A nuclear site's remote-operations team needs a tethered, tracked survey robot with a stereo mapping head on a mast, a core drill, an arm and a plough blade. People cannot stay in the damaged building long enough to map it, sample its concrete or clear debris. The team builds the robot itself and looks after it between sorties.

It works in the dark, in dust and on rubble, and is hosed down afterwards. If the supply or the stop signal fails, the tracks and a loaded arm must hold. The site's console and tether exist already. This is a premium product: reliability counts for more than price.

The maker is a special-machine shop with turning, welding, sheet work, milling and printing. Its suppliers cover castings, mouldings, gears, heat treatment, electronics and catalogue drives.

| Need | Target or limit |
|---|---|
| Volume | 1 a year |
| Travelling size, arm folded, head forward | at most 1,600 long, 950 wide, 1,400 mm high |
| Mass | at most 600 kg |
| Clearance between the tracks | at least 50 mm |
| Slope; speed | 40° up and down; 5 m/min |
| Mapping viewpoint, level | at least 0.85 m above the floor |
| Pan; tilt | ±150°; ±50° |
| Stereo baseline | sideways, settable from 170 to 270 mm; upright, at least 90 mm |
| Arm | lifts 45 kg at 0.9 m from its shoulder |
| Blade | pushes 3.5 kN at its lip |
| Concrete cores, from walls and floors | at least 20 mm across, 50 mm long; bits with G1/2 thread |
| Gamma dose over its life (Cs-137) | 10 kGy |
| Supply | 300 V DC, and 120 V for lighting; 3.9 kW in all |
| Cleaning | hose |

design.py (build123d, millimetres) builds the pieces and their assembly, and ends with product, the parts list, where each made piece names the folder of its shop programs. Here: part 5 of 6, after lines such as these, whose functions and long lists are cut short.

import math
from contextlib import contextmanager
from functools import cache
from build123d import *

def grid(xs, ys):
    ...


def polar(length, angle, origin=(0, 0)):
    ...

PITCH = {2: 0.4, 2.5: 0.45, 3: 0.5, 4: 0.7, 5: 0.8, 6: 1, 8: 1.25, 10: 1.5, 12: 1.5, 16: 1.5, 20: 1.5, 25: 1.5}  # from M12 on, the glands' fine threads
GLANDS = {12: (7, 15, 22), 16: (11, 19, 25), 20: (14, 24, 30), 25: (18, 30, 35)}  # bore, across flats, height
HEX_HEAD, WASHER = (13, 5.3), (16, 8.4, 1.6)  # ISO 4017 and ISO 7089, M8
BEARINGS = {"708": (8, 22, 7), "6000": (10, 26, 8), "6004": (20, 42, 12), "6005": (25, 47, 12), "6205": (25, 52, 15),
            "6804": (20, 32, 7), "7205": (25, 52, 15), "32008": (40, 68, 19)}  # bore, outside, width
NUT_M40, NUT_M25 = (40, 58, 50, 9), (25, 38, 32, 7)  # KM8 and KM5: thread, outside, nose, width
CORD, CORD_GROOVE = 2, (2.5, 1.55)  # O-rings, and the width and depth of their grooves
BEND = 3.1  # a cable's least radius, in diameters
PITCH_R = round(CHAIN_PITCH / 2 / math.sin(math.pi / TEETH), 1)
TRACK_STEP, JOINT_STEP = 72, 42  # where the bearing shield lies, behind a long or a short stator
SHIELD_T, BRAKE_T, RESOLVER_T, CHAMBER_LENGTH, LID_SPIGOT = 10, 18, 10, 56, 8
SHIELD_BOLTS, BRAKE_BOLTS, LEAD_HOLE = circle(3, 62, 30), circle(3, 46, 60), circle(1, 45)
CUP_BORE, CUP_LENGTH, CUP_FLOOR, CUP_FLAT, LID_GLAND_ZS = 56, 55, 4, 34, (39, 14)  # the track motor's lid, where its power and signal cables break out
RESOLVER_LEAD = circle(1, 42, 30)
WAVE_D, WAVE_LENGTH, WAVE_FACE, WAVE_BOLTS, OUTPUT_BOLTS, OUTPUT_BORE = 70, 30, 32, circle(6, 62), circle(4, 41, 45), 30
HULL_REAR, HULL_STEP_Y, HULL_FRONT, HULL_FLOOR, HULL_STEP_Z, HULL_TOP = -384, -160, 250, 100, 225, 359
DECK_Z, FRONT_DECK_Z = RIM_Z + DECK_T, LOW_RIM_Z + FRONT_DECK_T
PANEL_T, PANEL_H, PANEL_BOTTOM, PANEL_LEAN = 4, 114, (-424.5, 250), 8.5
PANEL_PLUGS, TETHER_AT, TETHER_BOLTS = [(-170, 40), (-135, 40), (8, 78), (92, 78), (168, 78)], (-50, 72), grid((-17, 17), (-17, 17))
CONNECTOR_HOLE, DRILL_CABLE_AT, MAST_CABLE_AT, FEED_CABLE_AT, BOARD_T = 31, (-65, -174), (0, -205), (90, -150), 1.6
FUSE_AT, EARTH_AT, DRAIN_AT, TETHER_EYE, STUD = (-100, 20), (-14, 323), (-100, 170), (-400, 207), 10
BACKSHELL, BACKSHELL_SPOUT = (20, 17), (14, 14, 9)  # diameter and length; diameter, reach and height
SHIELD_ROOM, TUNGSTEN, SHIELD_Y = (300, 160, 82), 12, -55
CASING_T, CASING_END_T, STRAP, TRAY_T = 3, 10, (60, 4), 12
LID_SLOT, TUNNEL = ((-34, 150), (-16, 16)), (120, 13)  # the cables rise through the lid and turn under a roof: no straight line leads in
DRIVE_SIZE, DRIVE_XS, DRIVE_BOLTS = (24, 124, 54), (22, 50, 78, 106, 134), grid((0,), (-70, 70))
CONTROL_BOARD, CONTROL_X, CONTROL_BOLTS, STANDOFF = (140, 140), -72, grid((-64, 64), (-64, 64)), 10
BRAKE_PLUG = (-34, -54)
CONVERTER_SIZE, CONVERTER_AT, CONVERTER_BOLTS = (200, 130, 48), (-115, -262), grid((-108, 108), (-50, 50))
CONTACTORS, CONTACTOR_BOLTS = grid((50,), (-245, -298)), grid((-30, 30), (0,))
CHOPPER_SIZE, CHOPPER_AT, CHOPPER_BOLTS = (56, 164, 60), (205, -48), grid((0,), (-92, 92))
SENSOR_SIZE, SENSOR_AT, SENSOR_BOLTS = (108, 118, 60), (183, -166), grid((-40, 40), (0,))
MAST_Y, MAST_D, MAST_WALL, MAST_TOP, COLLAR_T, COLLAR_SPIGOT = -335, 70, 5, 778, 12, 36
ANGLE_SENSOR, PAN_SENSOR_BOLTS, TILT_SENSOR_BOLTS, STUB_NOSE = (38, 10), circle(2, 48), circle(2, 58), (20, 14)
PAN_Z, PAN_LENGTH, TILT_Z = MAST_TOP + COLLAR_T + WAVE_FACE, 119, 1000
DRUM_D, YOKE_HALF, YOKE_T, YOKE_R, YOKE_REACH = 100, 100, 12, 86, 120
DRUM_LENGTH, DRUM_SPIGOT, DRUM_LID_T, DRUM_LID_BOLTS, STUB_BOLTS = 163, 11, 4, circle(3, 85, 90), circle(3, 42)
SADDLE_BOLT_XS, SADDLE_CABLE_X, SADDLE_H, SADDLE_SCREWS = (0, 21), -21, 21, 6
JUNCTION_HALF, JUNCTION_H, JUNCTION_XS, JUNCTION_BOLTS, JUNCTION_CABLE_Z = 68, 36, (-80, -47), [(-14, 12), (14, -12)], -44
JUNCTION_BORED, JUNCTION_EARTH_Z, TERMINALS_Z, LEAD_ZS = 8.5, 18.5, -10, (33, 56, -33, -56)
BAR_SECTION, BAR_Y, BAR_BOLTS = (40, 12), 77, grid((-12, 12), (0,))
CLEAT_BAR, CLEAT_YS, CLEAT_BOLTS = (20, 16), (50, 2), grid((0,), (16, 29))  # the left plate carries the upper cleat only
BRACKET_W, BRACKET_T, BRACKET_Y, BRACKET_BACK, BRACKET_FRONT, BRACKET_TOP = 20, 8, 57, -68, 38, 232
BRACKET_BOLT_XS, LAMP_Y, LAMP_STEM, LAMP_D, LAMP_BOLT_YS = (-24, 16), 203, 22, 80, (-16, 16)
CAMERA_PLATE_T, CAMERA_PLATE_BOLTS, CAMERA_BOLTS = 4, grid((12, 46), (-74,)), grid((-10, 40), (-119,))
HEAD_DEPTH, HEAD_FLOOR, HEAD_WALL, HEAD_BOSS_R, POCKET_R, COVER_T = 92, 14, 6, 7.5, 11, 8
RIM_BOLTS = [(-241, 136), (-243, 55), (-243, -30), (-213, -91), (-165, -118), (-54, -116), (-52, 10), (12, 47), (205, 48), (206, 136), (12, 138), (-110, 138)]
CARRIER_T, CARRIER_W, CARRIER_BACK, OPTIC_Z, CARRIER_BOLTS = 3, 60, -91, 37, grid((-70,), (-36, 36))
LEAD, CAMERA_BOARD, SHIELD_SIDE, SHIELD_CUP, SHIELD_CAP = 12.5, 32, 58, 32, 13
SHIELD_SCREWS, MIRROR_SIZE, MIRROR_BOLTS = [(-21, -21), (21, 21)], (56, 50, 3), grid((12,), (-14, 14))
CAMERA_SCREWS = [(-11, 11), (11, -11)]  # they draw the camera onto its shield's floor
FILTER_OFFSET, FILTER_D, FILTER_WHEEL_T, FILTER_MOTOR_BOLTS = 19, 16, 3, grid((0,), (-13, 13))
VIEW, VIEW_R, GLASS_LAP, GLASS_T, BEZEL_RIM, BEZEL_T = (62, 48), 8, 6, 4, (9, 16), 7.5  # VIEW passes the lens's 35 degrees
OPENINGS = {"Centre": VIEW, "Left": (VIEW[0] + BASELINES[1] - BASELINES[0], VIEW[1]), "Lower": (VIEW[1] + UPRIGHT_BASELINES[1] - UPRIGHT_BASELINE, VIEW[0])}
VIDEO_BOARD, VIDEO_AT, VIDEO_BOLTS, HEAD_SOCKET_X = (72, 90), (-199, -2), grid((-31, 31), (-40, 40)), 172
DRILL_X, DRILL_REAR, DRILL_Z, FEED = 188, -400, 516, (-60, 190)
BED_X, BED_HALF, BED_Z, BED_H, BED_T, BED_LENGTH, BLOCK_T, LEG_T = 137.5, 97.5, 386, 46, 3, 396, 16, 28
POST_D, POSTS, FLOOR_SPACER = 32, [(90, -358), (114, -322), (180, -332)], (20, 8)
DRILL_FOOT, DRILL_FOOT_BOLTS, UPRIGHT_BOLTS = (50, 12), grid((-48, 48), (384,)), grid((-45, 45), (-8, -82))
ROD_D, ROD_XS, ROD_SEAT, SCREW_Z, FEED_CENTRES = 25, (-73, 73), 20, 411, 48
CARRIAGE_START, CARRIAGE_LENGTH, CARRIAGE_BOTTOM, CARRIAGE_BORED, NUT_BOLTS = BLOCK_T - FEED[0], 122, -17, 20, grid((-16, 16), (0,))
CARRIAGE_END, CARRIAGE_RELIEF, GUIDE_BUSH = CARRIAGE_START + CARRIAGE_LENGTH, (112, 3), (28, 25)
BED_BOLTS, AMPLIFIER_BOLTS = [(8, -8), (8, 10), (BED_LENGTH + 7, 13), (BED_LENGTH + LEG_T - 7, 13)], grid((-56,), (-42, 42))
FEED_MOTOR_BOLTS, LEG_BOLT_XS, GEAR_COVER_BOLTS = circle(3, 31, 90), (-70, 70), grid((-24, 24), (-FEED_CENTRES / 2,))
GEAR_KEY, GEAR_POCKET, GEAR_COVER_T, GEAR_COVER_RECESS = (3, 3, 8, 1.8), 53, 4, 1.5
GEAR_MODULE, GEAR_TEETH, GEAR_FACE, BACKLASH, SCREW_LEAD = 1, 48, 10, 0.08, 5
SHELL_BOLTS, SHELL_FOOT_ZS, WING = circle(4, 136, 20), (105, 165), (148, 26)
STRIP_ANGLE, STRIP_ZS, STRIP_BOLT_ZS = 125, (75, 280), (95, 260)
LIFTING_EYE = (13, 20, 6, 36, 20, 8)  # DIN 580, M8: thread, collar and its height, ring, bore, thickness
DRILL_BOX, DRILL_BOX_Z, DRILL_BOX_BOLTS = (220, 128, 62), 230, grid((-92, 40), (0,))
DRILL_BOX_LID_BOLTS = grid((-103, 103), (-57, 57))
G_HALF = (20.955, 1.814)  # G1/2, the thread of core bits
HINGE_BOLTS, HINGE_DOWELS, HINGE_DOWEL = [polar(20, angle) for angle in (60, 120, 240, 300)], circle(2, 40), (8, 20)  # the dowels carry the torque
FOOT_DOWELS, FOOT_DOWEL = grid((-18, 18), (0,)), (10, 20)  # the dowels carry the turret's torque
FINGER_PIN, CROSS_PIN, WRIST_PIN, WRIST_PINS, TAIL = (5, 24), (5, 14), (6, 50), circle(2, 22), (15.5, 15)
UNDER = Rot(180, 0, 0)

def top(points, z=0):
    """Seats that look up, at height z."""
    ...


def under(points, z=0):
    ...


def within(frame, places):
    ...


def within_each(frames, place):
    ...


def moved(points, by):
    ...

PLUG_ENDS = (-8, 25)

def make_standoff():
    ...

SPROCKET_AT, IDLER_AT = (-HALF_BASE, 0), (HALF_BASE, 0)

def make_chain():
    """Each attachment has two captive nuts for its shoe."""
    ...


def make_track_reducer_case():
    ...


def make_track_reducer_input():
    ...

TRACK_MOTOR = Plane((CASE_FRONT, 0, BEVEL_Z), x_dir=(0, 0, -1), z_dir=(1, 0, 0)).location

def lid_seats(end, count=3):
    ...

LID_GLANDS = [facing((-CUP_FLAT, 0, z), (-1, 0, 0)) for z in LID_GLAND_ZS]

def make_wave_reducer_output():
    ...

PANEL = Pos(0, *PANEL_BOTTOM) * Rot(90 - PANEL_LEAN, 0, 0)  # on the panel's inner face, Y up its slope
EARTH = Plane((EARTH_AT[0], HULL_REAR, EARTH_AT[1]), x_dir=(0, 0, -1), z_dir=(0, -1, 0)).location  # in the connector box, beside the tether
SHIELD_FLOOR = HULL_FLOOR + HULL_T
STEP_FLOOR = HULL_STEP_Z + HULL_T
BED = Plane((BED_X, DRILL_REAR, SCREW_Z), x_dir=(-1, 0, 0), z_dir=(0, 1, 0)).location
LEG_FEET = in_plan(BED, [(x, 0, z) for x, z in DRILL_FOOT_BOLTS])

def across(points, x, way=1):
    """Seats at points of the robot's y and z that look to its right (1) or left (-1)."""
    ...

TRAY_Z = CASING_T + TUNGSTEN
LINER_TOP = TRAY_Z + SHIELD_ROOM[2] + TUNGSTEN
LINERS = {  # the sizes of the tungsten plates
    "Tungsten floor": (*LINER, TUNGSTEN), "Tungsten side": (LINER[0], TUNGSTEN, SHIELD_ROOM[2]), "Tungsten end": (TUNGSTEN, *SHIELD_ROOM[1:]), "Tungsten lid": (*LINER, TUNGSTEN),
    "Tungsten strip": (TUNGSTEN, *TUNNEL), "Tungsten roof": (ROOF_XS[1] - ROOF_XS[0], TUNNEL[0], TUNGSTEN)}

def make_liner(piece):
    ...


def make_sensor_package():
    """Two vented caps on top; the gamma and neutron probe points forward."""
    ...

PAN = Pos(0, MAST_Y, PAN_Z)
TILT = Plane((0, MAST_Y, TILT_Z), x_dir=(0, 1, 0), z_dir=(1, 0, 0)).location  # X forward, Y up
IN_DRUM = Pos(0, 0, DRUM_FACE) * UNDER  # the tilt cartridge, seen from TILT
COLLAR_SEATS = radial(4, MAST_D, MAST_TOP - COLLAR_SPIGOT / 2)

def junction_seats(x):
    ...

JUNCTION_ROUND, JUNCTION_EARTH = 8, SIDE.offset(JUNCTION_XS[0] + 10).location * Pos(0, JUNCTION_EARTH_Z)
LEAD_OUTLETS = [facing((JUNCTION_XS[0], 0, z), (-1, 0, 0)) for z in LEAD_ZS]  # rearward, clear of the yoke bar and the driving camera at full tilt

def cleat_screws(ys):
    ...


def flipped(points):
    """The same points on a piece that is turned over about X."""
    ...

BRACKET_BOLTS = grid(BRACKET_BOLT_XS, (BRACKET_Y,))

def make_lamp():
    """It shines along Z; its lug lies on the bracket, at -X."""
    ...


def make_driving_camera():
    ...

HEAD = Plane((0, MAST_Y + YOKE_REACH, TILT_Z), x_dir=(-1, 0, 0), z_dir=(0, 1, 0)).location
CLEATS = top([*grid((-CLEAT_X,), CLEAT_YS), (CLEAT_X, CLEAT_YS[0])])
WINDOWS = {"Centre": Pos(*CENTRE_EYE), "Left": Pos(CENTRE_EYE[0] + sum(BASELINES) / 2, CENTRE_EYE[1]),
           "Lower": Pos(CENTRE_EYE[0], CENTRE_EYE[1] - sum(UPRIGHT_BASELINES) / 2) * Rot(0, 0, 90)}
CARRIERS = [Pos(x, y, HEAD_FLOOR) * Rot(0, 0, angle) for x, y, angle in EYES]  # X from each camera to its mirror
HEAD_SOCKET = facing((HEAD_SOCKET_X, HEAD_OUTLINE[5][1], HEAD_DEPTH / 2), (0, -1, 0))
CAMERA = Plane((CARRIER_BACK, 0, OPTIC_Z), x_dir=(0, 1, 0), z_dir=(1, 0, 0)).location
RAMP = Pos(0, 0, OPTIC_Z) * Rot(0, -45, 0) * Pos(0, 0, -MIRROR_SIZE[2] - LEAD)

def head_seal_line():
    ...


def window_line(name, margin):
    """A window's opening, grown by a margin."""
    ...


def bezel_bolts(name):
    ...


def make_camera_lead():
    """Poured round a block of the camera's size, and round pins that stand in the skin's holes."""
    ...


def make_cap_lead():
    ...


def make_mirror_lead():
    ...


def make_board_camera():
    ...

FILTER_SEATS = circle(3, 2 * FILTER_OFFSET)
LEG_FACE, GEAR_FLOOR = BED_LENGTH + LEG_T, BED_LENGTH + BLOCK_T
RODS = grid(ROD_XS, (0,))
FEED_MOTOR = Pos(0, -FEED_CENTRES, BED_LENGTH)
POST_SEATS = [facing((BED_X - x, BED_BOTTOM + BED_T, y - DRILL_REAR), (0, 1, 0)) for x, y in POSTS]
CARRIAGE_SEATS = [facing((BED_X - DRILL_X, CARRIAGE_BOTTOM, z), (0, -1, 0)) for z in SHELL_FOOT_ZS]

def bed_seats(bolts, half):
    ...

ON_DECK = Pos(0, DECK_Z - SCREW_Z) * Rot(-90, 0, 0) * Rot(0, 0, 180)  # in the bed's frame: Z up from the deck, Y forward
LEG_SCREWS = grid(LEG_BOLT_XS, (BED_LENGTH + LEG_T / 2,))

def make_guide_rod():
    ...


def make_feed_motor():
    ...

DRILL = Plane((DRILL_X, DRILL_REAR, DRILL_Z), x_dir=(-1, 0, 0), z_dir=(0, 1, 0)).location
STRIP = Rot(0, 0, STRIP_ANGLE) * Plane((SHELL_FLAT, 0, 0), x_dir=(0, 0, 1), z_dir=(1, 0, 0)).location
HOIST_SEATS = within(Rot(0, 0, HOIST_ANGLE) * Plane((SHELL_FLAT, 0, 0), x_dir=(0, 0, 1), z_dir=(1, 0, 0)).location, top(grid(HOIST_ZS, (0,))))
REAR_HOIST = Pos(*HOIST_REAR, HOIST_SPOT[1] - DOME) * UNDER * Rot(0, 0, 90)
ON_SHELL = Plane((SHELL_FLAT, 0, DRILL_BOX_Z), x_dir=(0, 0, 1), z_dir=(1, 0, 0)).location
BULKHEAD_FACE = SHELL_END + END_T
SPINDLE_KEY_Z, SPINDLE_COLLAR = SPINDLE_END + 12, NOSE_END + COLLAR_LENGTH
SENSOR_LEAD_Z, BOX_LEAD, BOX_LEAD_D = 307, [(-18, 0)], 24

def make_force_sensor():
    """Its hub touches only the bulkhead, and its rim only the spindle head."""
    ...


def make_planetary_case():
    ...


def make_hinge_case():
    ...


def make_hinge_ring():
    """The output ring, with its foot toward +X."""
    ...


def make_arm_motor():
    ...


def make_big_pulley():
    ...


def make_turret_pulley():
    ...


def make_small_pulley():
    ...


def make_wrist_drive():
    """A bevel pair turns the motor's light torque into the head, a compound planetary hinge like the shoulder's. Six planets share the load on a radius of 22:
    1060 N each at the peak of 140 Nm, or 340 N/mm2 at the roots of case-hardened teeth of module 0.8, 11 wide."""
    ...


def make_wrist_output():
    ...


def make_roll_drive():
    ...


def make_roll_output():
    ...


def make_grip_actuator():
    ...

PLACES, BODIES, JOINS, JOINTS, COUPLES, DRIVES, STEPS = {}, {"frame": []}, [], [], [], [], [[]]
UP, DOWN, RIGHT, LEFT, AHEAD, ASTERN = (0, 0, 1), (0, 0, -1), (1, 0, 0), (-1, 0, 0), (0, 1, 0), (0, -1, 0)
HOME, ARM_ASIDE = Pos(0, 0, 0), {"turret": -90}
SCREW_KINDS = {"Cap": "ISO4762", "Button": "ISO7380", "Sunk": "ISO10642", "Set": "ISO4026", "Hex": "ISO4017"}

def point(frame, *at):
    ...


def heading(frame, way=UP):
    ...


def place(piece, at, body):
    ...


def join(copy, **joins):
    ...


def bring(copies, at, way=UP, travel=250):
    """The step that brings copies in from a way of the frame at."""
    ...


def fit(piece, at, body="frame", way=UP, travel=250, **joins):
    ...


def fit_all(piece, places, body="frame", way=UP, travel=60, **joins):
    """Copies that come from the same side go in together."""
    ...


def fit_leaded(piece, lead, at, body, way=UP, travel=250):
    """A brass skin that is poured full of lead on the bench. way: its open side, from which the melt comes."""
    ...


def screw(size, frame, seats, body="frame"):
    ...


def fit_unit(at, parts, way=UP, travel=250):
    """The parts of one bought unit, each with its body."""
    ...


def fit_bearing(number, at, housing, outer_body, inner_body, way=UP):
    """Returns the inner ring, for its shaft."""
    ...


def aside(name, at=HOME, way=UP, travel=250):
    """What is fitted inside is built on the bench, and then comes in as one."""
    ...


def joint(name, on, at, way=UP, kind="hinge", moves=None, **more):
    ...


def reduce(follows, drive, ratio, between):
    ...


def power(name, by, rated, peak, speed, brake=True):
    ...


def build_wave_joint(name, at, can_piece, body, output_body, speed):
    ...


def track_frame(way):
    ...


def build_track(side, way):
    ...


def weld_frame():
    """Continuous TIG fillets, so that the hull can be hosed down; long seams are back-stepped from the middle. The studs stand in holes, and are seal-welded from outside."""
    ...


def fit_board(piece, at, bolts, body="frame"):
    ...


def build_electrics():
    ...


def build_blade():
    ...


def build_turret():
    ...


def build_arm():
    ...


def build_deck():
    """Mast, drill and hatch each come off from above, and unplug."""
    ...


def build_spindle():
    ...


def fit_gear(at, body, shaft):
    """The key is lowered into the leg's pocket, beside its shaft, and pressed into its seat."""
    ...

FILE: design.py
def build_drill():
    box, lid, gears = DRILL * ON_SHELL, DRILL * ON_SHELL * Pos(0, 0, DRILL_BOX[2]), BED * Pos(0, 0, GEAR_FLOOR + 2)
    fit_all("Post", top(POSTS, DECK_Z))
    with aside("drill leg"):
        leg = fit("Drill leg", BED)
        fit_all("Guide rod", within(BED, top(RODS)), way=DOWN, press=leg)
        screw("Sunk M10x30", BED, top(RODS, LEG_FACE))
        front_ring = fit_bearing("6000", BED * Pos(0, 0, BED_LENGTH), leg, "frame", "feed screw", DOWN)
        motor = fit_unit(BED * FEED_MOTOR, {"Feed motor": "frame", "Feed motor shaft": "feed motor"}, DOWN)
        screw("Sunk M4x25", BED * FEED_MOTOR, top(FEED_MOTOR_BOLTS, BLOCK_T))
        fit("Drill foot", BED * ON_DECK, way=DOWN)
        screw("Sunk M8x25", BED * ON_DECK, under(LEG_SCREWS))
    screw("Cap M8x20", HOME, top(LEG_FEET, DECK_Z + DRILL_FOOT[1]))
    fit("Drill bed", BED, way=DOWN, travel=450)
    fit_all("Washer M8", within(BED, POST_SEATS))
    screw("Hex M8x100", BED, within_each(POST_SEATS, Pos(0, 0, WASHER[2])))
    screw("Button M5x10", BED, bed_seats(BED_BOLTS[2:], BED_HALF))
    with aside("drill", BED, DOWN, 520):
        build_spindle()
        fit("Drill shell", DRILL, "feed", DOWN, 300)
        screw("Sunk M4x20", DRILL, top(SHELL_BOLTS, BULKHEAD_FACE), "feed")
        fit("Drill rear plate", DRILL, "feed", DOWN)
        fit("Drill cap", DRILL, "feed", DOWN)
        screw("Sunk M4x30", DRILL, under(SHELL_BOLTS, -8), "feed")
        fit("Rubbing strip", DRILL * STRIP, "feed")
        screw("Sunk M4x16", DRILL * STRIP, top(grid(STRIP_BOLT_ZS, (0,)), 6), "feed")
        fit_all("Lifting eye", within(DRILL, [*HOIST_SEATS, REAR_HOIST]), "feed")
        fit("Drill box", box, "feed")
        screw("Cap M5x16", box, top(DRILL_BOX_BOLTS, 8), "feed")
        fit("Force amplifier", box * Pos(AMPLIFIER_BOLTS[0][0], 0, 8), "feed")
        screw("Cap M4x10", box, top(AMPLIFIER_BOLTS, 11), "feed")
        fit("Drill box lid", lid, "feed")
        screw("Button M4x12", lid, top(DRILL_BOX_LID_BOLTS, 4), "feed")
        with aside("carriage", BED, ASTERN):
            carriage = fit("Carriage", BED, "feed")
            fit_all("Guide bush", within(BED, top(RODS, CARRIAGE_END - GUIDE_BUSH[1]) + under(RODS, CARRIAGE_START + GUIDE_BUSH[1])), "feed", press=carriage)
            ball_screw, nut = place("Ball screw", BED, "feed screw"), place("Ball nut", BED * Pos(0, 0, CARRIAGE_END), "feed")
            bring([ball_screw, nut], BED)
            screw("Cap M4x12", BED, top(NUT_BOLTS, CARRIAGE_END + 3.5), "feed")
        screw("Cap M8x40", BED, within_each(CARRIAGE_SEATS, Pos(0, 0, -CARRIAGE_BORED)), "feed")
    with aside("end block", BED, DOWN):
        rear_ring = fit_bearing("708", BED * Pos(0, 0, BLOCK_T - BEARINGS["708"][2]), fit("End block", BED), "frame", "feed screw")
    join(ball_screw, press=[front_ring, rear_ring])
    screw("Button M5x10", BED, bed_seats(BED_BOLTS[:2], BED_HALF))
    wheel, pinion = fit_gear(gears, "feed screw", ball_screw), fit_gear(gears * Pos(0, -FEED_CENTRES), "feed motor", motor[1])
    fit("Gear cover", BED * Pos(0, 0, LEG_FACE), travel=20)
    screw("Sunk M4x12", BED, top(GEAR_COVER_BOLTS, LEG_FACE + GEAR_COVER_T))
    fit_all("Gland M25", within(lid, top(BOX_LEAD, 4)), "feed")
    fit_unit(DRILL * Pos(0, 0, SPINDLE_COLLAR), {"Core bit": "spindle", "Core lifter": "spindle"}, travel=40)
    joint("feed", "frame", BED, kind="slide", range=list(FEED))
    joint("feed screw", "frame", BED)
    joint("feed motor", "frame", BED * FEED_MOTOR)
    reduce("feed screw", "feed", 360 / SCREW_LEAD, [ball_screw, nut])
    COUPLES.append({"follows": "feed motor", "drive": "feed screw", "ratio": -1, "between": [pinion, wheel]})
    power("feed", motor, 1000, 1500, 5)


def build_eye(name, at, filtered):
    camera, ramp = at * CAMERA, at * RAMP
    with aside(name, at):
        fit("Camera carrier", at, "tilt")
        shield = fit_leaded("Mirror shield", "Mirror lead", ramp, "tilt", travel=30)
        screw("Cap M4x8", ramp, under(MIRROR_BOLTS, -CARRIER_T), "tilt")
        fit("Mirror", ramp * Pos(0, 0, LEAD), "tilt", travel=30, glue=shield)
        with aside(f"{name} camera", at):
            fit_leaded("Camera shield", "Camera lead", camera, "tilt")
            fit("Board camera", camera, "tilt")
            screw("Sunk M3x16", camera, under(CAMERA_SCREWS), "tilt")
            fit_leaded("Shield cap", "Cap lead", camera * Pos(0, 0, SHIELD_CUP), "tilt", DOWN)
            if filtered:
                build_filter(camera * Pos(-FILTER_OFFSET, 0, SHIELD_CUP + SHIELD_CAP))
        screw("Cap M4x45", camera, under(SHIELD_SCREWS, -CARRIER_T), "tilt")
    screw("Cap M4x10", at, top(CARRIER_BOLTS, CARRIER_T), "tilt")


def build_filter(at):
    motor = fit_unit(at, {"Filter motor": "tilt", "Filter motor shaft": "filter"})
    screw("Cap M2.5x6", at, top(FILTER_MOTOR_BOLTS, 1), "tilt")
    wheel = fit("Filter wheel", at * Pos(0, 0, 16), "filter", press=motor[1])
    fit_all("Colour filter", within(at, top(FILTER_SEATS, 16.5)), "filter", glue=wheel)
    joint("filter", "tilt", at)
    power("filter", motor, 0.05, 0.05, 120, brake=False)


def build_head():
    fit("Head housing", HEAD, "tilt")
    fit_all("Head cleat", within(HEAD, CLEATS), "tilt", DOWN)
    screw("Cap M5x25", HEAD, [cleat * seat for cleat in CLEATS for seat in under(CLEAT_BOLTS, -CLEAT_BAR[1])], "tilt")
    for k, name in enumerate(("centre eye", "left eye", "lower eye")):
        build_eye(name, HEAD * CARRIERS[k], k == 0)
    fit_board("Video board", HEAD * Pos(*VIDEO_AT, HEAD_FLOOR), VIDEO_BOLTS, "tilt")
    fit("Plug", HEAD * HEAD_SOCKET, "tilt", travel=40)
    rim, front = HEAD * Pos(0, 0, HEAD_DEPTH), HEAD * Pos(0, 0, HEAD_DEPTH + COVER_T)
    fit("Head seal", rim, "tilt")
    fit("Head cover", rim, "tilt")
    screw("Button M4x16", front, top(RIM_BOLTS), "tilt")
    for name, at in WINDOWS.items():
        for piece in ("window seal", "window", "bezel"):
            fit(f"{name} {piece}", front * at, "tilt", travel=30)
        screw("Sunk M3x12", front * at, top(bezel_bolts(name), BEZEL_T), "tilt")


TERMINALS = TILT * Plane.YZ.offset(JUNCTION_XS[0] + 10).location
PAN_SENSOR, TILT_SENSOR = Pos(0, MAST_Y, MAST_TOP - COLLAR_SPIGOT) * UNDER, TILT * IN_DRUM * Pos(0, 0, DRUM_LENGTH - DRUM_SPIGOT) * UNDER
YOKES = [TILT * side * Pos(0, 0, YOKE_HALF) for side in (HOME, UNDER)]
LAMPS = [yoke * Plane((BRACKET_BACK, y, YOKE_T + BRACKET_T + LAMP_STEM / 2), x_dir=UP, z_dir=RIGHT).location for yoke in YOKES for y in (LAMP_Y, -LAMP_Y)]


def fit_angle_sensor(name, at, bolts, body, turning_body):
    """Returns the rotor, for its shaft."""
    _, rotor = fit_unit(at, {f"{name} sensor": body, f"{name} sensor rotor": turning_body}, travel=60)
    screw("Cap M3x8", at, top(bolts, 2), body)
    return rotor


def build_tilt_unit():
    drum, (right, left), saddle, inside = TILT * IN_DRUM, YOKES, PAN * Pos(0, 0, PAN_LENGTH), TILT * Pos(0, 0, -YOKE_HALF)
    build_wave_joint("tilt", drum, "Tilt drum", "pan", "tilt", 12)
    with aside("drum lid", drum):
        lid = fit("Drum lid", drum * Pos(0, 0, DRUM_LENGTH), "pan")
        sensor_rotor = fit_angle_sensor("Tilt", TILT_SENSOR, TILT_SENSOR_BOLTS, "pan", "tilt")
    screw("Sunk M4x12", drum, top(DRUM_LID_BOLTS, DRUM_LENGTH + DRUM_LID_T), "pan")
    fit("Saddle", saddle, "pan", DOWN)
    screw("Cap M8x30", saddle, under(grid(SADDLE_BOLT_XS, (0,)), -LID_SPIGOT), "pan")
    with aside("lamp junction", TILT, LEFT):
        junction = fit("Lamp junction", TILT, "pan")
        fit("Terminal block", TERMINALS * Pos(0, TERMINALS_Z), "pan", glue=junction)
        fit("Earth lug", TILT * JUNCTION_EARTH, "pan", travel=40)
        screw("Button M5x6", TILT * JUNCTION_EARTH, top([(0, 0)], 1), "pan")
    screw("Cap M4x30", TILT, junction_seats(JUNCTION_XS[0] + JUNCTION_BORED), "pan")
    fit_all("Gland", within(TILT, LEAD_OUTLETS), "pan")
    fit("Right yoke", right, "tilt")
    screw("Sunk M5x20", right, top(OUTPUT_BOLTS, YOKE_T), "tilt")
    fit("Yoke bar", TILT * Pos(0, BAR_Y), "tilt", AHEAD)
    with aside("left yoke", left):
        fit("Left yoke", left, "tilt")
        stub = fit("Tilt stub", left * Pos(0, 0, YOKE_T), "tilt", glue=sensor_rotor)
        screw("Cap M4x16", left, top(STUB_BOLTS, YOKE_T + 4), "tilt")
        # The bearing is pressed on by its inner ring, with the stub's flange on the anvil.
        bearing = drum * Pos(0, 0, DRUM_LENGTH + DRUM_LID_T - BEARINGS["6005"][2])
        outer, inner = fit_unit(bearing, {"Bearing 6005 outer ring": "pan", "Bearing 6005 inner ring": "tilt"}, DOWN, 60)
        join(inner, press=stub)
        join(outer, glue=lid)
        fit("Camera plate", inside, "tilt")
        screw("Cap M5x16", inside, top(CAMERA_PLATE_BOLTS, CAMERA_PLATE_T), "tilt")
        fit("Driving camera", inside * Pos(0, 0, CAMERA_PLATE_T), "tilt")
        screw("Button M5x12", inside, under(CAMERA_BOLTS), "tilt")
    screw("Sunk M5x20", HOME, within(right, top(moved(BAR_BOLTS, (0, BAR_Y)), YOKE_T)) + within(left, top(moved(BAR_BOLTS, (0, -BAR_Y)), YOKE_T)), "tilt")
    fit("Stub sleeve", left * Pos(0, 0, -1 - BEARINGS["6005"][2] - STUB_NOSE[1]), "tilt", travel=60, press=stub)
    fit("Gland", left * Pos(0, 0, YOKE_T + 4), "tilt")


def build_mast_head():
    with aside("mast head"):
        build_wave_joint("pan", PAN, "Pan can", "pan", "frame", 12)
        fit("Collar", Pos(0, MAST_Y), way=DOWN)
        screw("Cap M5x16", PAN, under(OUTPUT_BOLTS, -WAVE_FACE - 8))
        join(fit_angle_sensor("Pan", PAN_SENSOR, PAN_SENSOR_BOLTS, "frame", "pan"), glue="Cable tube-1")
        with aside("tilt unit"):
            build_tilt_unit()
        screw("Sunk M3x8", PAN, lid_seats(PAN_LENGTH, SADDLE_SCREWS), "pan")
    screw("Sunk M5x16", Pos(0, MAST_Y), COLLAR_SEATS)
    for yoke in YOKES:
        middle = yoke * Pos(0, 0, YOKE_T + BRACKET_T / 2)
        fit("Lamp bracket", middle, "tilt")
        fit("Lamp bracket", middle * UNDER, "tilt", DOWN)
        screw("Button M6x20", middle, top(BRACKET_BOLTS + flipped(BRACKET_BOLTS), BRACKET_T / 2), "tilt")
    for at in LAMPS:
        fit_unit(at, {"Lamp": "tilt", "Lamp glass": "tilt"}, RIGHT)
        screw("Cap M5x14", at, across(grid(LAMP_BOLT_YS, (0,)), -LAMP_STEM / 2 - BRACKET_T, -1), "tilt")
    with aside("head", HEAD):
        build_head()
    screw("Sunk M6x25", YOKES[0], top(cleat_screws(CLEAT_YS), YOKE_T), "tilt")
    screw("Sunk M6x25", YOKES[1], top(cleat_screws([-CLEAT_YS[0]]), YOKE_T), "tilt")
    joint("pan", "frame", PAN, range=[-170, 170])
    joint("tilt", "pan", TILT, range=[-60, 60])


def plan():
    weld_frame()
    build_track("right", 1)
    build_track("left", -1)
    build_electrics()
    build_blade()
    build_turret()
    build_deck()
    build_drill()
    build_arm()
    build_mast_head()


# ---------------------------------------------------------------- parts list
STAINLESS, TURNING_STAINLESS, ALUMINIUM, ALUMINIUM_SHEET = "stainless steel 304", "stainless steel 303", "aluminium 6061-T6", "aluminium 5052-H32"
BRIGHT, MATT, SLATE, DARK, BLACK = "stainless steel", "aluminium", "#6a6c70 paint", "dark grey paint", "black paint"
MADE = [  # material, finish, pieces
    (STAINLESS, BRIGHT, ["Inner plate", "Outer plate", "Shoe", "Track spacer", "Take-up guide", "Hull", "Side wall", "Riser", "Bearer", "Hull lug", "Tether eye", "Deck", "Ledge",
                         "Hatch", "Front deck", "Connector panel", "Blade", "Wear edge", "Push arm", "Blade lug", "Mast foot", "Mast", "Mast boss", "Cable tube", "Camera carrier"]),
    (STAINLESS, BRIGHT, ["Shield base", "Shield side", "Shield end", "Shield lid"]),
    (STAINLESS, DARK, ["Lamp bracket"]),
    (TURNING_STAINLESS, BRIGHT, ["Road roller", "Roller axle", "Idler", "Idler axle", "Sprocket shaft", "Hub", "Track motor shaft", "Hollow shaft", "Pivot sleeve", "Clevis pin",
                                 "Tilt stub", "Post", "Spindle", "Turret housing", "Turret shaft", "Link stud", "Roller sleeve", "Idler sleeve", "Floor spacer",
                                 "Gearhead pillar", "Wrist fork"]),
    ("stainless steel 420", BRIGHT, ["Sprocket", "Finger", "Hand base"]),
    ("steel C45", "steel", ["Feed gear"]),
    ("brass C360", "brass", ["Camera shield", "Shield cap", "Mirror shield"]),
    (ALUMINIUM, MATT, ["Gear case", "Gear case lid", "Track motor can", "Track motor lid", "Bearing shield", "Pan can", "Saddle", "Tilt drum", "Drum lid", "Lamp junction",
                       "Right yoke", "Left yoke", "Yoke bar", "Camera plate", "Head housing", "Head cleat", "Head cover", "Centre bezel", "Left bezel", "Lower bezel",
                       "Filter wheel", "Drill leg", "Drill foot", "Carriage", "Gear cover", "Drill rear plate", "Drill cap", "Turret motor plate", "Tube holder", "Link tube",
                       "Link cap", "Link pad", "Forearm base", "Forearm", "Hand"]),
    (ALUMINIUM, SLATE, ["Drill shell", "Bulkhead", "Spindle head"]),
    (ALUMINIUM, DARK, ["Right link plate", "Left link plate", "Belt cover"]),
    (ALUMINIUM, BLACK, ["Collar", "End block", "Rubbing strip", "Drill box", "Drill box lid"]),
    (ALUMINIUM_SHEET, SLATE, ["Drill bed"]),
    ("phosphor bronze", "bronze", ["Chain guide"]),
    ("rubber EPDM", "black rubber", ["Pad"]),
    ("FR4", "green plastic", ["Control board", "Video board"]),
    (STAINLESS, BRIGHT, ["Sill", "Rear ledge", "Floor rail", "Roof rail", "Blade brace", "Blade rib"]),
    (ALUMINIUM, MATT, ["Drive tray", "Resolver cover"]),
    (ALUMINIUM, DARK, ["Tail cover"]),
    ("rubber EPDM", "black rubber", ["Deck gasket", "Front gasket", "Panel gasket"]),
]
LAMP_UNIT = "sealed quartz halogen lamp 120 V 150 W"
WRIST_UNIT = "sealed brushless motor 48 V 60 W with compound planetary right-angle hinge gearhead of 110 Nm, 140 Nm peak, brake and multi-turn resolver"
TUNGSTEN_DENSITY, LEAD_DENSITY = 0.0176, 0.0113  # grams a cubic millimetre
SHOW_TURN = round(math.degrees(300 / PITCH_R))
STOCK = {piece: (material, finish) for material, finish, pieces in MADE for piece in pieces}


def tapped(piece):
    """The threads of a bought unit, from its hole table."""
    return [{"male": False, "d": h["tap"], "pitch": PITCH[h["tap"]], "from": point(h["seat"]), "to": point(h["seat"], 0, 0, -h["threaded"])} for h in piece.shop["holes"] if "tap" in h]


def thread(d, pitch, start, end, male=False):
    return [{"male": male, "d": d, "pitch": pitch, "from": [0, 0, start], "to": [0, 0, end]}]


def bought(name, parts, material="steel C45", finish="steel"):
    """One bought unit; each of its parts has its grams, or its grams and its threads."""
    parts = {piece: facts if isinstance(facts, tuple) else (facts, []) for piece, facts in parts.items()}
    return {piece: {"bought": name, "material": material, "finish": finish, "grams": grams, **({"threads": threads} if threads else {})} for piece, (grams, threads) in parts.items()}


def parts_list():
    pieces = {piece: {"folder": piece.lower().replace(" ", "_").replace("-", "_"), "material": material, "finish": finish} for piece, (material, finish) in STOCK.items()}
    for piece in PLACES:
        kind, word, size = (piece.split() + ["", ""])[:3]
        if kind in SCREW_KINDS and word == "screw":
            pieces[piece] = {"bought": f"{SCREW_KINDS[kind]} {size}", "material": STAINLESS, "finish": BRIGHT}
    for number in ("6000", "6004", "6005", "6205", "6804"):
        pieces |= {f"Bearing {number} {ring} ring": {"bought": f"BEARING {number}"} for ring in ("outer", "inner")}
    pieces |= {"Gland": {"bought": "GLAND M16", "finish": "chrome"}, "Gland M12": {"bought": "GLAND M12", "finish": "chrome"}, "Pin clip": {"bought": "DIN6799 9"}}
    for m, grams in ((20, 32), (25, 52)):
        pieces |= bought(f"cable gland M{m} x 1.5, nickel-plated brass", {f"Gland M{m}": (grams, thread(m, PITCH[m], 0, -8, True))}, "brass C360", "chrome")
    for piece, standard in (("Nut M5", "ISO7040 M5"), ("Nut M8", "ISO7040 M8"), ("Washer M8", "ISO7089 M8")):
        pieces[piece] = {"bought": standard, "material": STAINLESS, "finish": BRIGHT}
    for piece, (d, length) in (("Finger pin", FINGER_PIN), ("Cross pin", CROSS_PIN), ("Wrist pin", WRIST_PIN), ("Hinge dowel", HINGE_DOWEL), ("Foot dowel", FOOT_DOWEL)):
        pieces |= bought(f"hardened dowel pin ISO 8734 {d} x {length}", {piece: round(0.0062 * d * d * length, 1)}, "bearing steel 100Cr6")
    for piece, loop in (("Head seal", head_seal_line()), *((f"{name} window seal", window_line(name, GLASS_LAP / 2)) for name in WINDOWS)):
        girth = loop.outer_wire().length
        pieces |= bought(f"O-ring {round(girth / math.pi - CORD)} x {CORD}, EPDM", {piece: round(0.0036 * girth, 1)}, "rubber EPDM", "black rubber")
    for name, (length, width) in OPENINGS.items():
        pane = (length + 2 * GLASS_LAP, width + 2 * GLASS_LAP, GLASS_T)
        pieces |= bought("fused silica window {} x {} x {}".format(*pane), {f"{name} window": round(0.0022 * math.prod(pane))}, "glass", "clear")
    for piece, sizes in LINERS.items():
        name = "tungsten heavy alloy plate ASTM B777 class 2, cut to {} x {} x {}".format(*sorted(sizes, reverse=True))
        pieces |= bought(name, {piece: round(TUNGSTEN_DENSITY * make_liner(piece).volume)}, "tungsten", "steel")
    for piece, filling in (("Camera lead", make_camera_lead()), ("Cap lead", make_cap_lead()), ("Mirror lead", make_mirror_lead())):
        grams = round(LEAD_DENSITY * filling.volume)
        pieces |= bought(f"lead ingot, {grams} g, poured", {piece: grams}, "lead", "grey paint")
    for unit in (
        bought("angular contact ball bearing 708 A", {"Bearing 708 outer ring": 7, "Bearing 708 inner ring": 5}, "bearing steel 100Cr6"),
        bought("sealed drawn cup needle bearing HK 3014 RS, 30 x 37 x 14", {"Needle bearing": 24}, "bearing steel 100Cr6"),
        bought("taper roller bearing 32008 X", {"Bearing 32008 outer ring": 100, "Bearing 32008 inner ring": 170}, "bearing steel 100Cr6"),
        bought("angular contact ball bearing 7205 B", {"Bearing 7205 outer ring": 75, "Bearing 7205 inner ring": 55}, "bearing steel 100Cr6"),
        bought("double lip shaft seal 48 x 68 x 8, FKM", {"Shaft seal": 25}, "rubber FKM", "black rubber"),
        bought("double lip shaft seal 32 x 52 x 8, FKM", {"Spindle seal": 18}, "rubber FKM", "black rubber"),
        bought("bearing nut KM8, M40 x 1.5", {"Lock nut M40": (85, thread(40, 1.5, 0, NUT_M40[3]))}),
        bought("bearing nut KM5, M25 x 1.5", {"Lock nut M25": (28, thread(25, 1.5, 0, NUT_M25[3]))}),
        bought("shim ring DIN 988 15 x 21 x 0.5", {"Wheel shim": 0.7}),
        bought("shim ring DIN 988 10 x 16 x 0.5", {"Pinion shim": 0.5}),
        bought("large washer ISO 7093 M6", {"Wheel washer": 2.8}),
        bought("large washer ISO 7093 M4", {"Pinion washer": 0.8}),
        bought("parallel key DIN 6885 A 6 x 6 x 20", {"Spindle key": 5}),
        bought("parallel key DIN 6885 A 3 x 3 x 8", {"Gear key": 0.5}),
        bought("three-way terminal block 250 V 10 A, five leads a way", {"Terminal block": 9}, "PBT-GF30 V0", "grey plastic"),
        bought("plain bush 20 x 25 x 12", {"Blade bush": 16}, "sintered bronze", "bronze"),
        bought("PTFE-lined plain bush 25 x 28 x 25", {"Guide bush": 24}, "sintered bronze", "bronze"),
        bought("hardened and ground shaft 25 x 410, one end tapped M10", {"Guide rod": (1560, tapped(make_guide_rod()))}, "hardened shaft steel", "chrome"),
        bought("hexagon standoff M3 x 10, male and female", {"Standoff": (2, thread(3, PITCH[3], 0, -6, True) + tapped(make_standoff()))}, "brass C360", "brass"),
        bought("insulating sleeve 7 x 10", {"Lead sleeve": 0.2}, "silicone", "black rubber"),
        bought("insulating sleeve 14.5 x 34", {"Stub sleeve": 2.2}, "silicone", "black rubber"),
        bought("weld stud M5 x 14, with a plain end", {"Weld stud": (2, thread(5, PITCH[5], STUD, 1, True))}, STAINLESS, BRIGHT),
        bought("bonded sealing washer M8", {"Bonded seal": 0.6}, STAINLESS, BRIGHT),
        bought("ring terminal M5, 4 mm2", {"Earth lug": 1}, "copper", "copper"),
        bought("edge trim for sheet of 4, EPDM, 790 long", {"Edge trim": 11}, "rubber EPDM", "black rubber"),
        bought("right-angle backshell M16 x 1.5", {"Backshell": (18, thread(16, PITCH[16], 0, -6))}, "brass C360", "chrome"),
        bought("sealed connector, 55 poles of 7.5 A, with its cable plug", {"Mast connector": 170}, ALUMINIUM, MATT),
        bought("sealed connector, 66 poles of 7.5 A, with its cable plug", {"Arm connector": 180}, ALUMINIUM, MATT),
        bought("sealed hybrid connector, 4 poles of 46 A and 16 signal poles, with its cable plug", {"Drill connector": 190}, ALUMINIUM, MATT),
        bought("sealed hybrid panel socket M16 x 1.5 with its cable plug, power and signal poles", {"Plug": (45, thread(16, PITCH[16], 0, PLUG_ENDS[0], True))}, "brass C360", "chrome"),
        bought("sealed panel fuse holder M16 x 1.5 with a fuse of 6.3 A, 5 x 20", {"Fuse holder": (9, thread(16, PITCH[16], 0, -8, True))}, "PBT-GF30 V0", "black plastic"),
        bought("roller chain ISO 487 S55 with K1 attachments and captive nuts M6, 60 links", {"Chain": (6700, tapped(make_chain()))}, STAINLESS, BRIGHT),
        bought("cycloidal reducer 108:1, 245 Nm, 600 Nm peak, with its output splined to suit",
               {"Track reducer case": (3300, tapped(make_track_reducer_case())), "Track reducer output": 950, "Track reducer input": (250, tapped(make_track_reducer_input()))}),
        bought("spiral bevel reducer set 3:1, module 1.5, 45 and 15 teeth", {"Bevel wheel": 320, "Bevel pinion": 38}),
        bought("frameless brushless motor 48 V 400 W", {"Long stator": 520, "Long rotor": 140}, finish="copper"),
        bought("frameless brushless motor 48 V 100 W", {"Short stator": 240, "Short rotor": 60}, finish="copper"),
        bought("spring-applied brake 24 V 6 W, 2 Nm", {"Brake magnet": 200, "Brake disc": 30}, finish="blackened steel"),
        bought("frameless resolver 7 V, bore 20", {"Resolver stator": 90, "Resolver rotor": 20}),
        bought("hollow-shaft potentiometer 10 kohm, 350 degrees, bore 15", {"Pan sensor": 16, "Pan sensor rotor": 2}, "PBT-GF30", "black plastic"),
        bought("hollow-shaft potentiometer 10 kohm, 150 degrees, bore 20", {"Tilt sensor": 14, "Tilt sensor rotor": 3}, "PBT-GF30", "black plastic"),
        bought("hollow strain wave reducer 160:1 with cross roller bearing, 50 Nm",
               {"Wave reducer case": 440, "Wave reducer output": (190, tapped(make_wave_reducer_output())), "Wave generator": 90}),
        bought("three-axis servo drive 48 V, 25 A peak, with resolver and analogue inputs and safe torque off", {"Servo drive": 380}, ALUMINIUM, BLACK),
        bought("single-axis servo drive 48 V, 40 A, 80 A peak, with resolver input and safe torque off", {"Spindle drive": 420}, ALUMINIUM, BLACK),
        bought("fan-cooled, fused DC converter 300 V to 48 V 3 kW with soft start, and 24 V 200 W", {"Converter": 2300}, ALUMINIUM, MATT),
        bought("DC contactor 100 A with mirror contact, coil 24 V", {"Contactor": 350}, "PBT-GF30", "black plastic"),
        bought("fused brake chopper for a 48 V bus, on at 54 V, with a resistor of 1.2 ohm, 300 W, 2.4 kW peak, and a thermal switch", {"Brake chopper": 1100}, ALUMINIUM, MATT),
        bought("sealed tether connector, 19 poles of 13 A, supply inlet for 300 V and 120 V", {"Tether connector": 180}, ALUMINIUM, MATT),
        bought("temperature, humidity, gamma and neutron sensor package 24 V 5 W", {"Sensor package": (1600, tapped(make_sensor_package()))}, ALUMINIUM, MATT),
        bought("self-locking linear actuator 48 V 150 W, 8 kN, 10 kN peak, with potentiometer and end switches", {"Ram body": 3200, "Ram rod": 700}, STAINLESS, BRIGHT),
        bought(LAMP_UNIT, {"Lamp": (300, tapped(make_lamp()))}, ALUMINIUM, "chrome"),
        bought(LAMP_UNIT, {"Lamp glass": 45}, "glass", "clear"),
        bought("radiation-hard video camera 24 V 6 W", {"Driving camera": (900, tapped(make_driving_camera()))}, STAINLESS, DARK),
        bought("CCD board camera 12 V 1.5 W with 8 mm lens", {"Board camera": (30, tapped(make_board_camera()))}, "ABS", "black plastic"),
        bought("front-surface mirror 56 x 50 x 3", {"Mirror": 21}, "glass", "chrome"),
        bought("colour filter glass 16 x 2", {"Colour filter": 1}, "glass", "clear"),
        bought("geared stepper motor 12 V 2 W with index switch", {"Filter motor": 25, "Filter motor shaft": 1}),
        bought("ball screw 12 x 5 with flanged nut, ends machined", {"Ball screw": 350, "Ball nut": 110}),
        bought("brushless motor 48 V 40 W with 50:1 gearhead, brake and multi-turn resolver", {"Feed motor": (650, tapped(make_feed_motor())), "Feed motor shaft": 30}, finish="blackened steel"),
        bought("six-axis force sensor 24 V, 2 kN", {"Force sensor": (600, tapped(make_force_sensor()))}, STAINLESS, BRIGHT),
        bought("force sensor amplifier 24 V 3 W", {"Force amplifier": 160}, ALUMINIUM, MATT),
        bought("planetary reducer 5:1, 40 Nm", {"Planetary case": (2300, tapped(make_planetary_case())), "Planetary carrier": 320, "Planetary sun": 110}),
        bought("brushless servo motor 48 V 1 kW with resolver", {"Drill motor": 4100, "Drill motor shaft": 70}, finish="blackened steel"),
        bought("dry-cutting diamond core bit 32, G1/2, with core lifter", {"Core bit": (180, thread(*G_HALF, 0, 22)), "Core lifter": 10}),
        bought("lifting eye bolt DIN 580 M8, 140 kg", {"Lifting eye": (60, thread(8, PITCH[8], 0, -LIFTING_EYE[0], True))}, STAINLESS, BRIGHT),
        bought("compound planetary hinge reducer 250:1, 700 Nm",
               {"Hinge case": (1300, tapped(make_hinge_case())), "Hinge ring": (520, tapped(make_hinge_ring())), "Hinge input": 380}, finish="blackened steel"),
        bought("brushless motor 48 V 120 W with 12:1 gearhead, brake and multi-turn resolver", {"Arm motor": (620, tapped(make_arm_motor())), "Arm motor shaft": 20}, finish="blackened steel"),
        bought("brushless motor 48 V 120 W with 7:1 gearhead, brake and multi-turn resolver", {"Elbow motor": (620, tapped(make_arm_motor())), "Elbow motor shaft": 20}, finish="blackened steel"),
        bought("timing pulley T5, 28 teeth, bore 15", {"Turret pulley": (70, tapped(make_turret_pulley()))}, ALUMINIUM, MATT),
        bought("timing pulley T5, 28 teeth", {"Big pulley": (75, tapped(make_big_pulley()))}, ALUMINIUM, MATT),
        bought("flanged timing pulley T5, 14 teeth", {"Small pulley": (18, tapped(make_small_pulley()))}, ALUMINIUM, MATT),
        bought("steel-cord timing belt 16 T5 x 295", {"Belt": 11}, "TPU", "black rubber"),
        bought(WRIST_UNIT, {"Wrist drive": (920, tapped(make_wrist_drive())), "Wrist output": (240, tapped(make_wrist_output()))}),
        bought(WRIST_UNIT, {"Wrist seal": 0.5}, "rubber EPDM", "black rubber"),
        bought("flat servo motor 48 V 10 W with a 36 mm planetary gearhead of 5 Nm, 11 Nm peak, brake, multi-turn resolver and slip ring",
               {"Roll drive": (360, tapped(make_roll_drive())), "Roll output": (45, tapped(make_roll_output()))}),
        bought("self-locking linear actuator 48 V 10 W, 600 N, holding 2 kN, with potentiometer", {"Grip actuator": (110, tapped(make_grip_actuator())), "Grip rod": 15}),
    ):
        pieces |= unit
    return pieces

# ---------------------------------------------------------------- cables
def cable(d, finish, *way):
    """A name says which body carries the stations after it. A station is a point, or a point and the cable's direction there."""
    stations = []
    for item in way:
        if isinstance(item, str):
            body = item
        else:
            stations.append((body, *(item if len(item) == 2 else (item, None))))
    spots = [Vector(*at) for _, at, _ in stations]
    runs = [(b - a).normalized() for a, b in zip(spots, spots[1:])]
    ways = [(before + after).normalized() for before, after in zip(runs[:1] + runs, runs + runs[-1:])]
    return {"d": d, "finish": finish, "through": [[body, list(at), list(given or (round(v, 2) for v in run))] for (body, at, given), run in zip(stations, ways)]}


def along(frame, *at, way=UP):
    return point(frame, *at), heading(frame, way)


def rounded(d, *corners):
    """The stations of a cable that runs straight from corner to corner, and rounds each at its least radius."""
    spots, r = [Vector(*corner) for corner in corners], BEND * d
    ways = [(b - a).normalized() for a, b in zip(spots, spots[1:])]
    stations = [(spots[0], ways[0])]
    for spot, before, after in zip(spots[1:], ways, ways[1:]):
        bend, inward = before.get_angle(after), (after - before * before.dot(after)).normalized()
        centre, steps = spot - before * r * math.tan(math.radians(bend / 2)) + inward * r, math.ceil(bend / 18)
        for cos, sin in (polar(1, bend * k / steps) for k in range(steps + 1)):
            stations.append((centre + (before * sin - inward * cos) * r, before * cos + inward * sin))
    stations.append((spots[-1], ways[-1]))
    apart = [station for station, following in zip(stations, stations[1:]) if (following[0] - station[0]).length > 0.5] + stations[-1:]
    return [([round(v, 3) for v in at], [round(v, 4) for v in way]) for at, way in apart]


def laid(d, finish, *corners, body="frame"):
    """A cable that is tied down in one body."""
    return cable(d, finish, body, *rounded(d, *corners))


def from_plug(d, plug):
    """Straight out of a plug, as far as its first bend needs."""
    return point(plug, 0, 0, PLUG_ENDS[1]), point(plug, 0, 0, PLUG_ENDS[1] + 4 * d)


GREY, WHITE, GREEN, RUBBER = "light grey plastic", "white plastic", "green plastic", "black rubber"
PLUG_Z = SHIELD_FLOOR + TRAY_Z + TRAY_T + DRIVE_SIZE[2]
BOARD_X, BOARD_Z = CONTROL_X + 58, SHIELD_FLOOR + TRAY_Z + TRAY_T + STANDOFF + BOARD_T
TUNNEL_Z, TERMINAL_Z = SHIELD_FLOOR + LINER_TOP + TUNNEL[1] / 2, STEP_FLOOR + CONVERTER_SIZE[2] - 2
REAR_MOUTH, FRONT_MOUTH = SHIELD_Y - 74, SHIELD_Y + 100  # where the cables may leave the level of the shield's tunnel
LOOP_Z = HULL_STEP_Z - 17  # the track cables run forward under the hull's step


def from_drive(d, lane, mouth=REAR_MOUTH):
    """The corners from a drive's plug, up through the shield's lid, and out from under its roof."""
    y = SHIELD_Y + math.copysign(1, mouth - SHIELD_Y) * (22 - BEND * d)
    return (lane, y, PLUG_Z), (lane, y, TUNNEL_Z), (lane, mouth, TUNNEL_Z)


def from_board(d, y, lane, mouth=REAR_MOUTH):
    (_, rise, _), *onward = from_drive(d, lane, mouth)
    return (BOARD_X, SHIELD_Y + y, BOARD_Z), (BOARD_X, SHIELD_Y + y, BOARD_Z + 10), (lane, rise, PLUG_Z + 4), *onward


def onto_step(d, lane):
    return lane, HULL_STEP_Y + 3, STEP_FLOOR + d / 2 + 1


def to_backshell(number):
    """Level through the hull's window, and up behind the panel."""
    (x, height), (_, reach, depth) = PANEL_PLUGS[number], BACKSHELL_SPOUT
    return point(PANEL, x, 19.5, -depth), point(PANEL, x, height - reach, -depth)


def to_low_plug(number, y):
    """From the aisle behind the converter, aslant through the hull's window."""
    (x, height), back = PANEL_PLUGS[number], PANEL_T + PLUG_ENDS[0]
    knee = point(PANEL, x, height, back - 9)
    return (x, y, knee[2] - (y - knee[1]) * math.tan(math.radians(38))), knee, point(PANEL, x, height, back)


def from_tether(d, x, z):
    """Down from the tether connector's back, to the hull's window."""
    back = PANEL_T - 14
    knee = point(PANEL, TETHER_AT[0] + x, TETHER_AT[1] - 4, back - BEND * d * 0.9 - 0.3)
    return point(PANEL, TETHER_AT[0] + x, TETHER_AT[1] - 4, back), knee, (*knee[:2], z)


def under_connector(at, x, y, level, z=DECK_Z):
    return (at[0] + x, at[1] + y, level), (at[0] + x, at[1] + y, z - 14)


def to_stator(cartridge, step):
    """Through resolver, brake and bearing shield."""
    return [along(cartridge, *LEAD_HOLE[0], step + z, way=DOWN) for z in (SHIELD_T + BRAKE_T + RESOLVER_T, -5)]


def track_cables():
    """Each side has a power and a signal cable, from its drive to the panel, and in a loop from there to the motor's lid."""
    for d, lane, plug, aisle in ((10, 98, 0, -340), (8, 108, 1, -352)):
        rising = to_low_plug(plug, aisle)
        yield laid(d, RUBBER, *from_drive(d, lane), onto_step(d, lane), (lane, *rising[0][1:]), *rising)
    level = to_backshell(2)[0][2]
    yield laid(10, GREY, *from_drive(10, 126), (126, -190, level), (126, -345, level), (PANEL_PLUGS[2][0], -345, level), *to_backshell(2))
    yield laid(8, GREY, *from_drive(8, 136), (136, -190, level), (136, -332, level), (PANEL_PLUGS[3][0], -370, level), *to_backshell(3))
    loops = [  # side, the panel's plug, the lid's gland, diameter, colour, the corners of the loop outside
        (1, 2, 0, 10, GREY, [(88, -484, 330), (150, -476, 275), (195, -458, 230), (198, -385, LOOP_Z)]),
        (1, 3, 1, 8, GREY, [(160, -464, 322), (166, -448, 258), (148, -432, LOOP_Z), (146, -340, LOOP_Z)]),
        (-1, 0, 0, 10, RUBBER, [(-152, -483, LOOP_Z), (-150, -370, LOOP_Z)]),
        (-1, 1, 1, 8, RUBBER, [(-100, -478, LOOP_Z), (-102, -370, LOOP_Z)]),
    ]
    for way, plug, gland, d, colour, loop in loops:
        cartridge = track_frame(way) * Pos(*SPROCKET_AT) * TRACK_MOTOR
        inlet = cartridge * Pos(0, 0, TRACK_STEP + CHAMBER_LENGTH) * LID_GLANDS[gland]
        knee, inside = point(inlet, 0, 0, GLANDS[16][2] + BEND * d + 12 * (gland == 0) + 2), point(inlet, 0, 0, -8)
        yield laid(d, colour, *from_plug(d, PANEL * Pos(*PANEL_PLUGS[plug], PANEL_T)), *loop, (*knee[:2], LOOP_Z), knee, inside)
        # In the lid, the power leads run on to brake and stator, and the signal leads to the resolver's back, each through its sleeve in the cover.
        lead_d, at, end = (5, LEAD_HOLE[0], TRACK_STEP - 5) if gland == 0 else (4, RESOLVER_LEAD[0], TRACK_STEP + SHIELD_T + BRAKE_T + RESOLVER_T)
        yield laid(lead_d, RUBBER, inside, point(cartridge, *at, TRACK_STEP + CHAMBER_LENGTH + LID_GLAND_ZS[gland]), point(cartridge, *at, end))


def supply_cables():
    (cx, cy), ((kx, front_y), (_, rear_y)), x = CONVERTER_AT, CONTACTORS, TETHER_AT[0]
    right, rear, front = cx + CONVERTER_SIZE[0] / 4, cy - 0.4 * CONVERTER_SIZE[1], cy + 0.4 * CONVERTER_SIZE[1]  # the faces of the converter's terminals
    for pole in (-7, -3):  # 300 V
        yield laid(3, RUBBER, *from_tether(3, pole, TERMINAL_Z), (x + pole, -368, TERMINAL_Z), (x + pole - 25, -335, TERMINAL_Z), (x + pole - 25, rear, TERMINAL_Z))
    yield laid(4, GREEN, point(PANEL, x + 9, TETHER_AT[1] + 6, PANEL_T - 14), point(PANEL, x + 9, TETHER_AT[1] + 6, -27), point(EARTH, 0, -13, 2.3))
    # 120 V: the live core passes the fuse
    fuse_x, fuse_depth = FUSE_AT
    yield laid(3, WHITE, point(PANEL, x - 11, TETHER_AT[1] - 4, PANEL_T - 14), point(PANEL, x - 11, TETHER_AT[1] - 4, -fuse_depth), point(PANEL, fuse_x - 3, 55, -fuse_depth),
               point(PANEL, fuse_x - 3, 16, -fuse_depth))
    knee = point(PANEL, fuse_x + 3, 25, -fuse_depth)
    yield laid(3, WHITE, point(PANEL, fuse_x + 3, 16, -fuse_depth), knee, (knee[0], -372, knee[2]), (knee[0], -338, 256), (-8, -338, 256), *under_connector(MAST_CABLE_AT, -8, -6, 256))
    yield laid(3, WHITE, *from_tether(3, 1, 264), (x + 1, -372, 264), (x + 1, -346, 256), (-3, -346, 256), *under_connector(MAST_CABLE_AT, -3, -10, 256))
    yield laid(4, GREY, *from_board(4, -40, -10), onto_step(4, -10), (2, -200, 236), (2.5, -270, 236), (3, -355, 254), (x + 5.5, -366, 264), *from_tether(4, 5.5, 264)[::-1])
    # 48 V: converter, two contactors, drives, chopper, and back
    yield laid(8, RUBBER, (right, rear_y, TERMINAL_Z), (kx - 11, rear_y, TERMINAL_Z))
    yield laid(8, RUBBER, (kx, rear_y + 17, TERMINAL_Z), (kx, front_y - 17, TERMINAL_Z))
    yield laid(8, RUBBER, *from_drive(8, kx), (kx, -195, TERMINAL_Z), (kx, front_y + 17, TERMINAL_Z))
    yield laid(8, RUBBER, *from_drive(8, 31.5), (31.5, -185, TERMINAL_Z), (10, -240, TERMINAL_Z), (right, -240, TERMINAL_Z))
    for a, b in zip(DRIVE_XS, DRIVE_XS[1:]):
        for y in (SHIELD_Y - 35, SHIELD_Y + 35):
            yield laid(6, RUBBER, (a + 10, y, PLUG_Z - 4), (b - 10, y, PLUG_Z - 4))
    (bx, by), level = CHOPPER_AT, SHIELD_FLOOR + CHOPPER_SIZE[2] - 4
    yield laid(6, RUBBER, *from_drive(6, 144, -138), (bx, -138, TUNNEL_Z), (bx, -138, level), (bx, by - 0.4 * CHOPPER_SIZE[1], level))
    # 24 V: converter to board, and from there to the contactors' coils, the drives, the brakes and the sensor package
    yield laid(5, RUBBER, *from_board(5, 0, -31.3, -134), (cx, -134, TUNNEL_Z), (cx, -134, TERMINAL_Z), (cx, front, TERMINAL_Z))
    yield laid(4, RUBBER, *from_board(4, -10, 6.5), onto_step(4, 6.5), (kx - 14, -192, 232), (kx - 14, -212, 240), (kx - 14, front_y + 22, 240))
    yield laid(4, RUBBER, *from_board(4, -20, 1.7), onto_step(4, 1.7), (17, -198, 234), (14, -240, 248), (14, rear_y + 12, 248), (kx - 22, rear_y + 12, 248))
    side = DRIVE_XS[0] - DRIVE_SIZE[0] / 2
    for d, (px, py), z in ((4, (BOARD_X, SHIELD_Y + 30), BOARD_Z + 13), (7, moved([BRAKE_PLUG], (CONTROL_X, SHIELD_Y))[0], BOARD_Z + 28)):
        yield laid(d, RUBBER, (px, py, BOARD_Z), (px, py, z), (side, py, z))
    at, level = PANEL_PLUGS[4], to_backshell(4)[0][2]
    yield laid(6, RUBBER, *from_board(6, 20, -4), onto_step(6, -4), (9, -195, 236), (9, -290, 236), (9, -329, 253), (at[0], -329, 253), (at[0], -370, level), *to_backshell(4))
    yield laid(6, RUBBER, *from_plug(6, PANEL * Pos(*at, PANEL_T)), (256, -454, 328), (262, -385, 309), (215, -290, 312), (215, SENSOR_AT[1] - SENSOR_SIZE[1] / 2, 312))
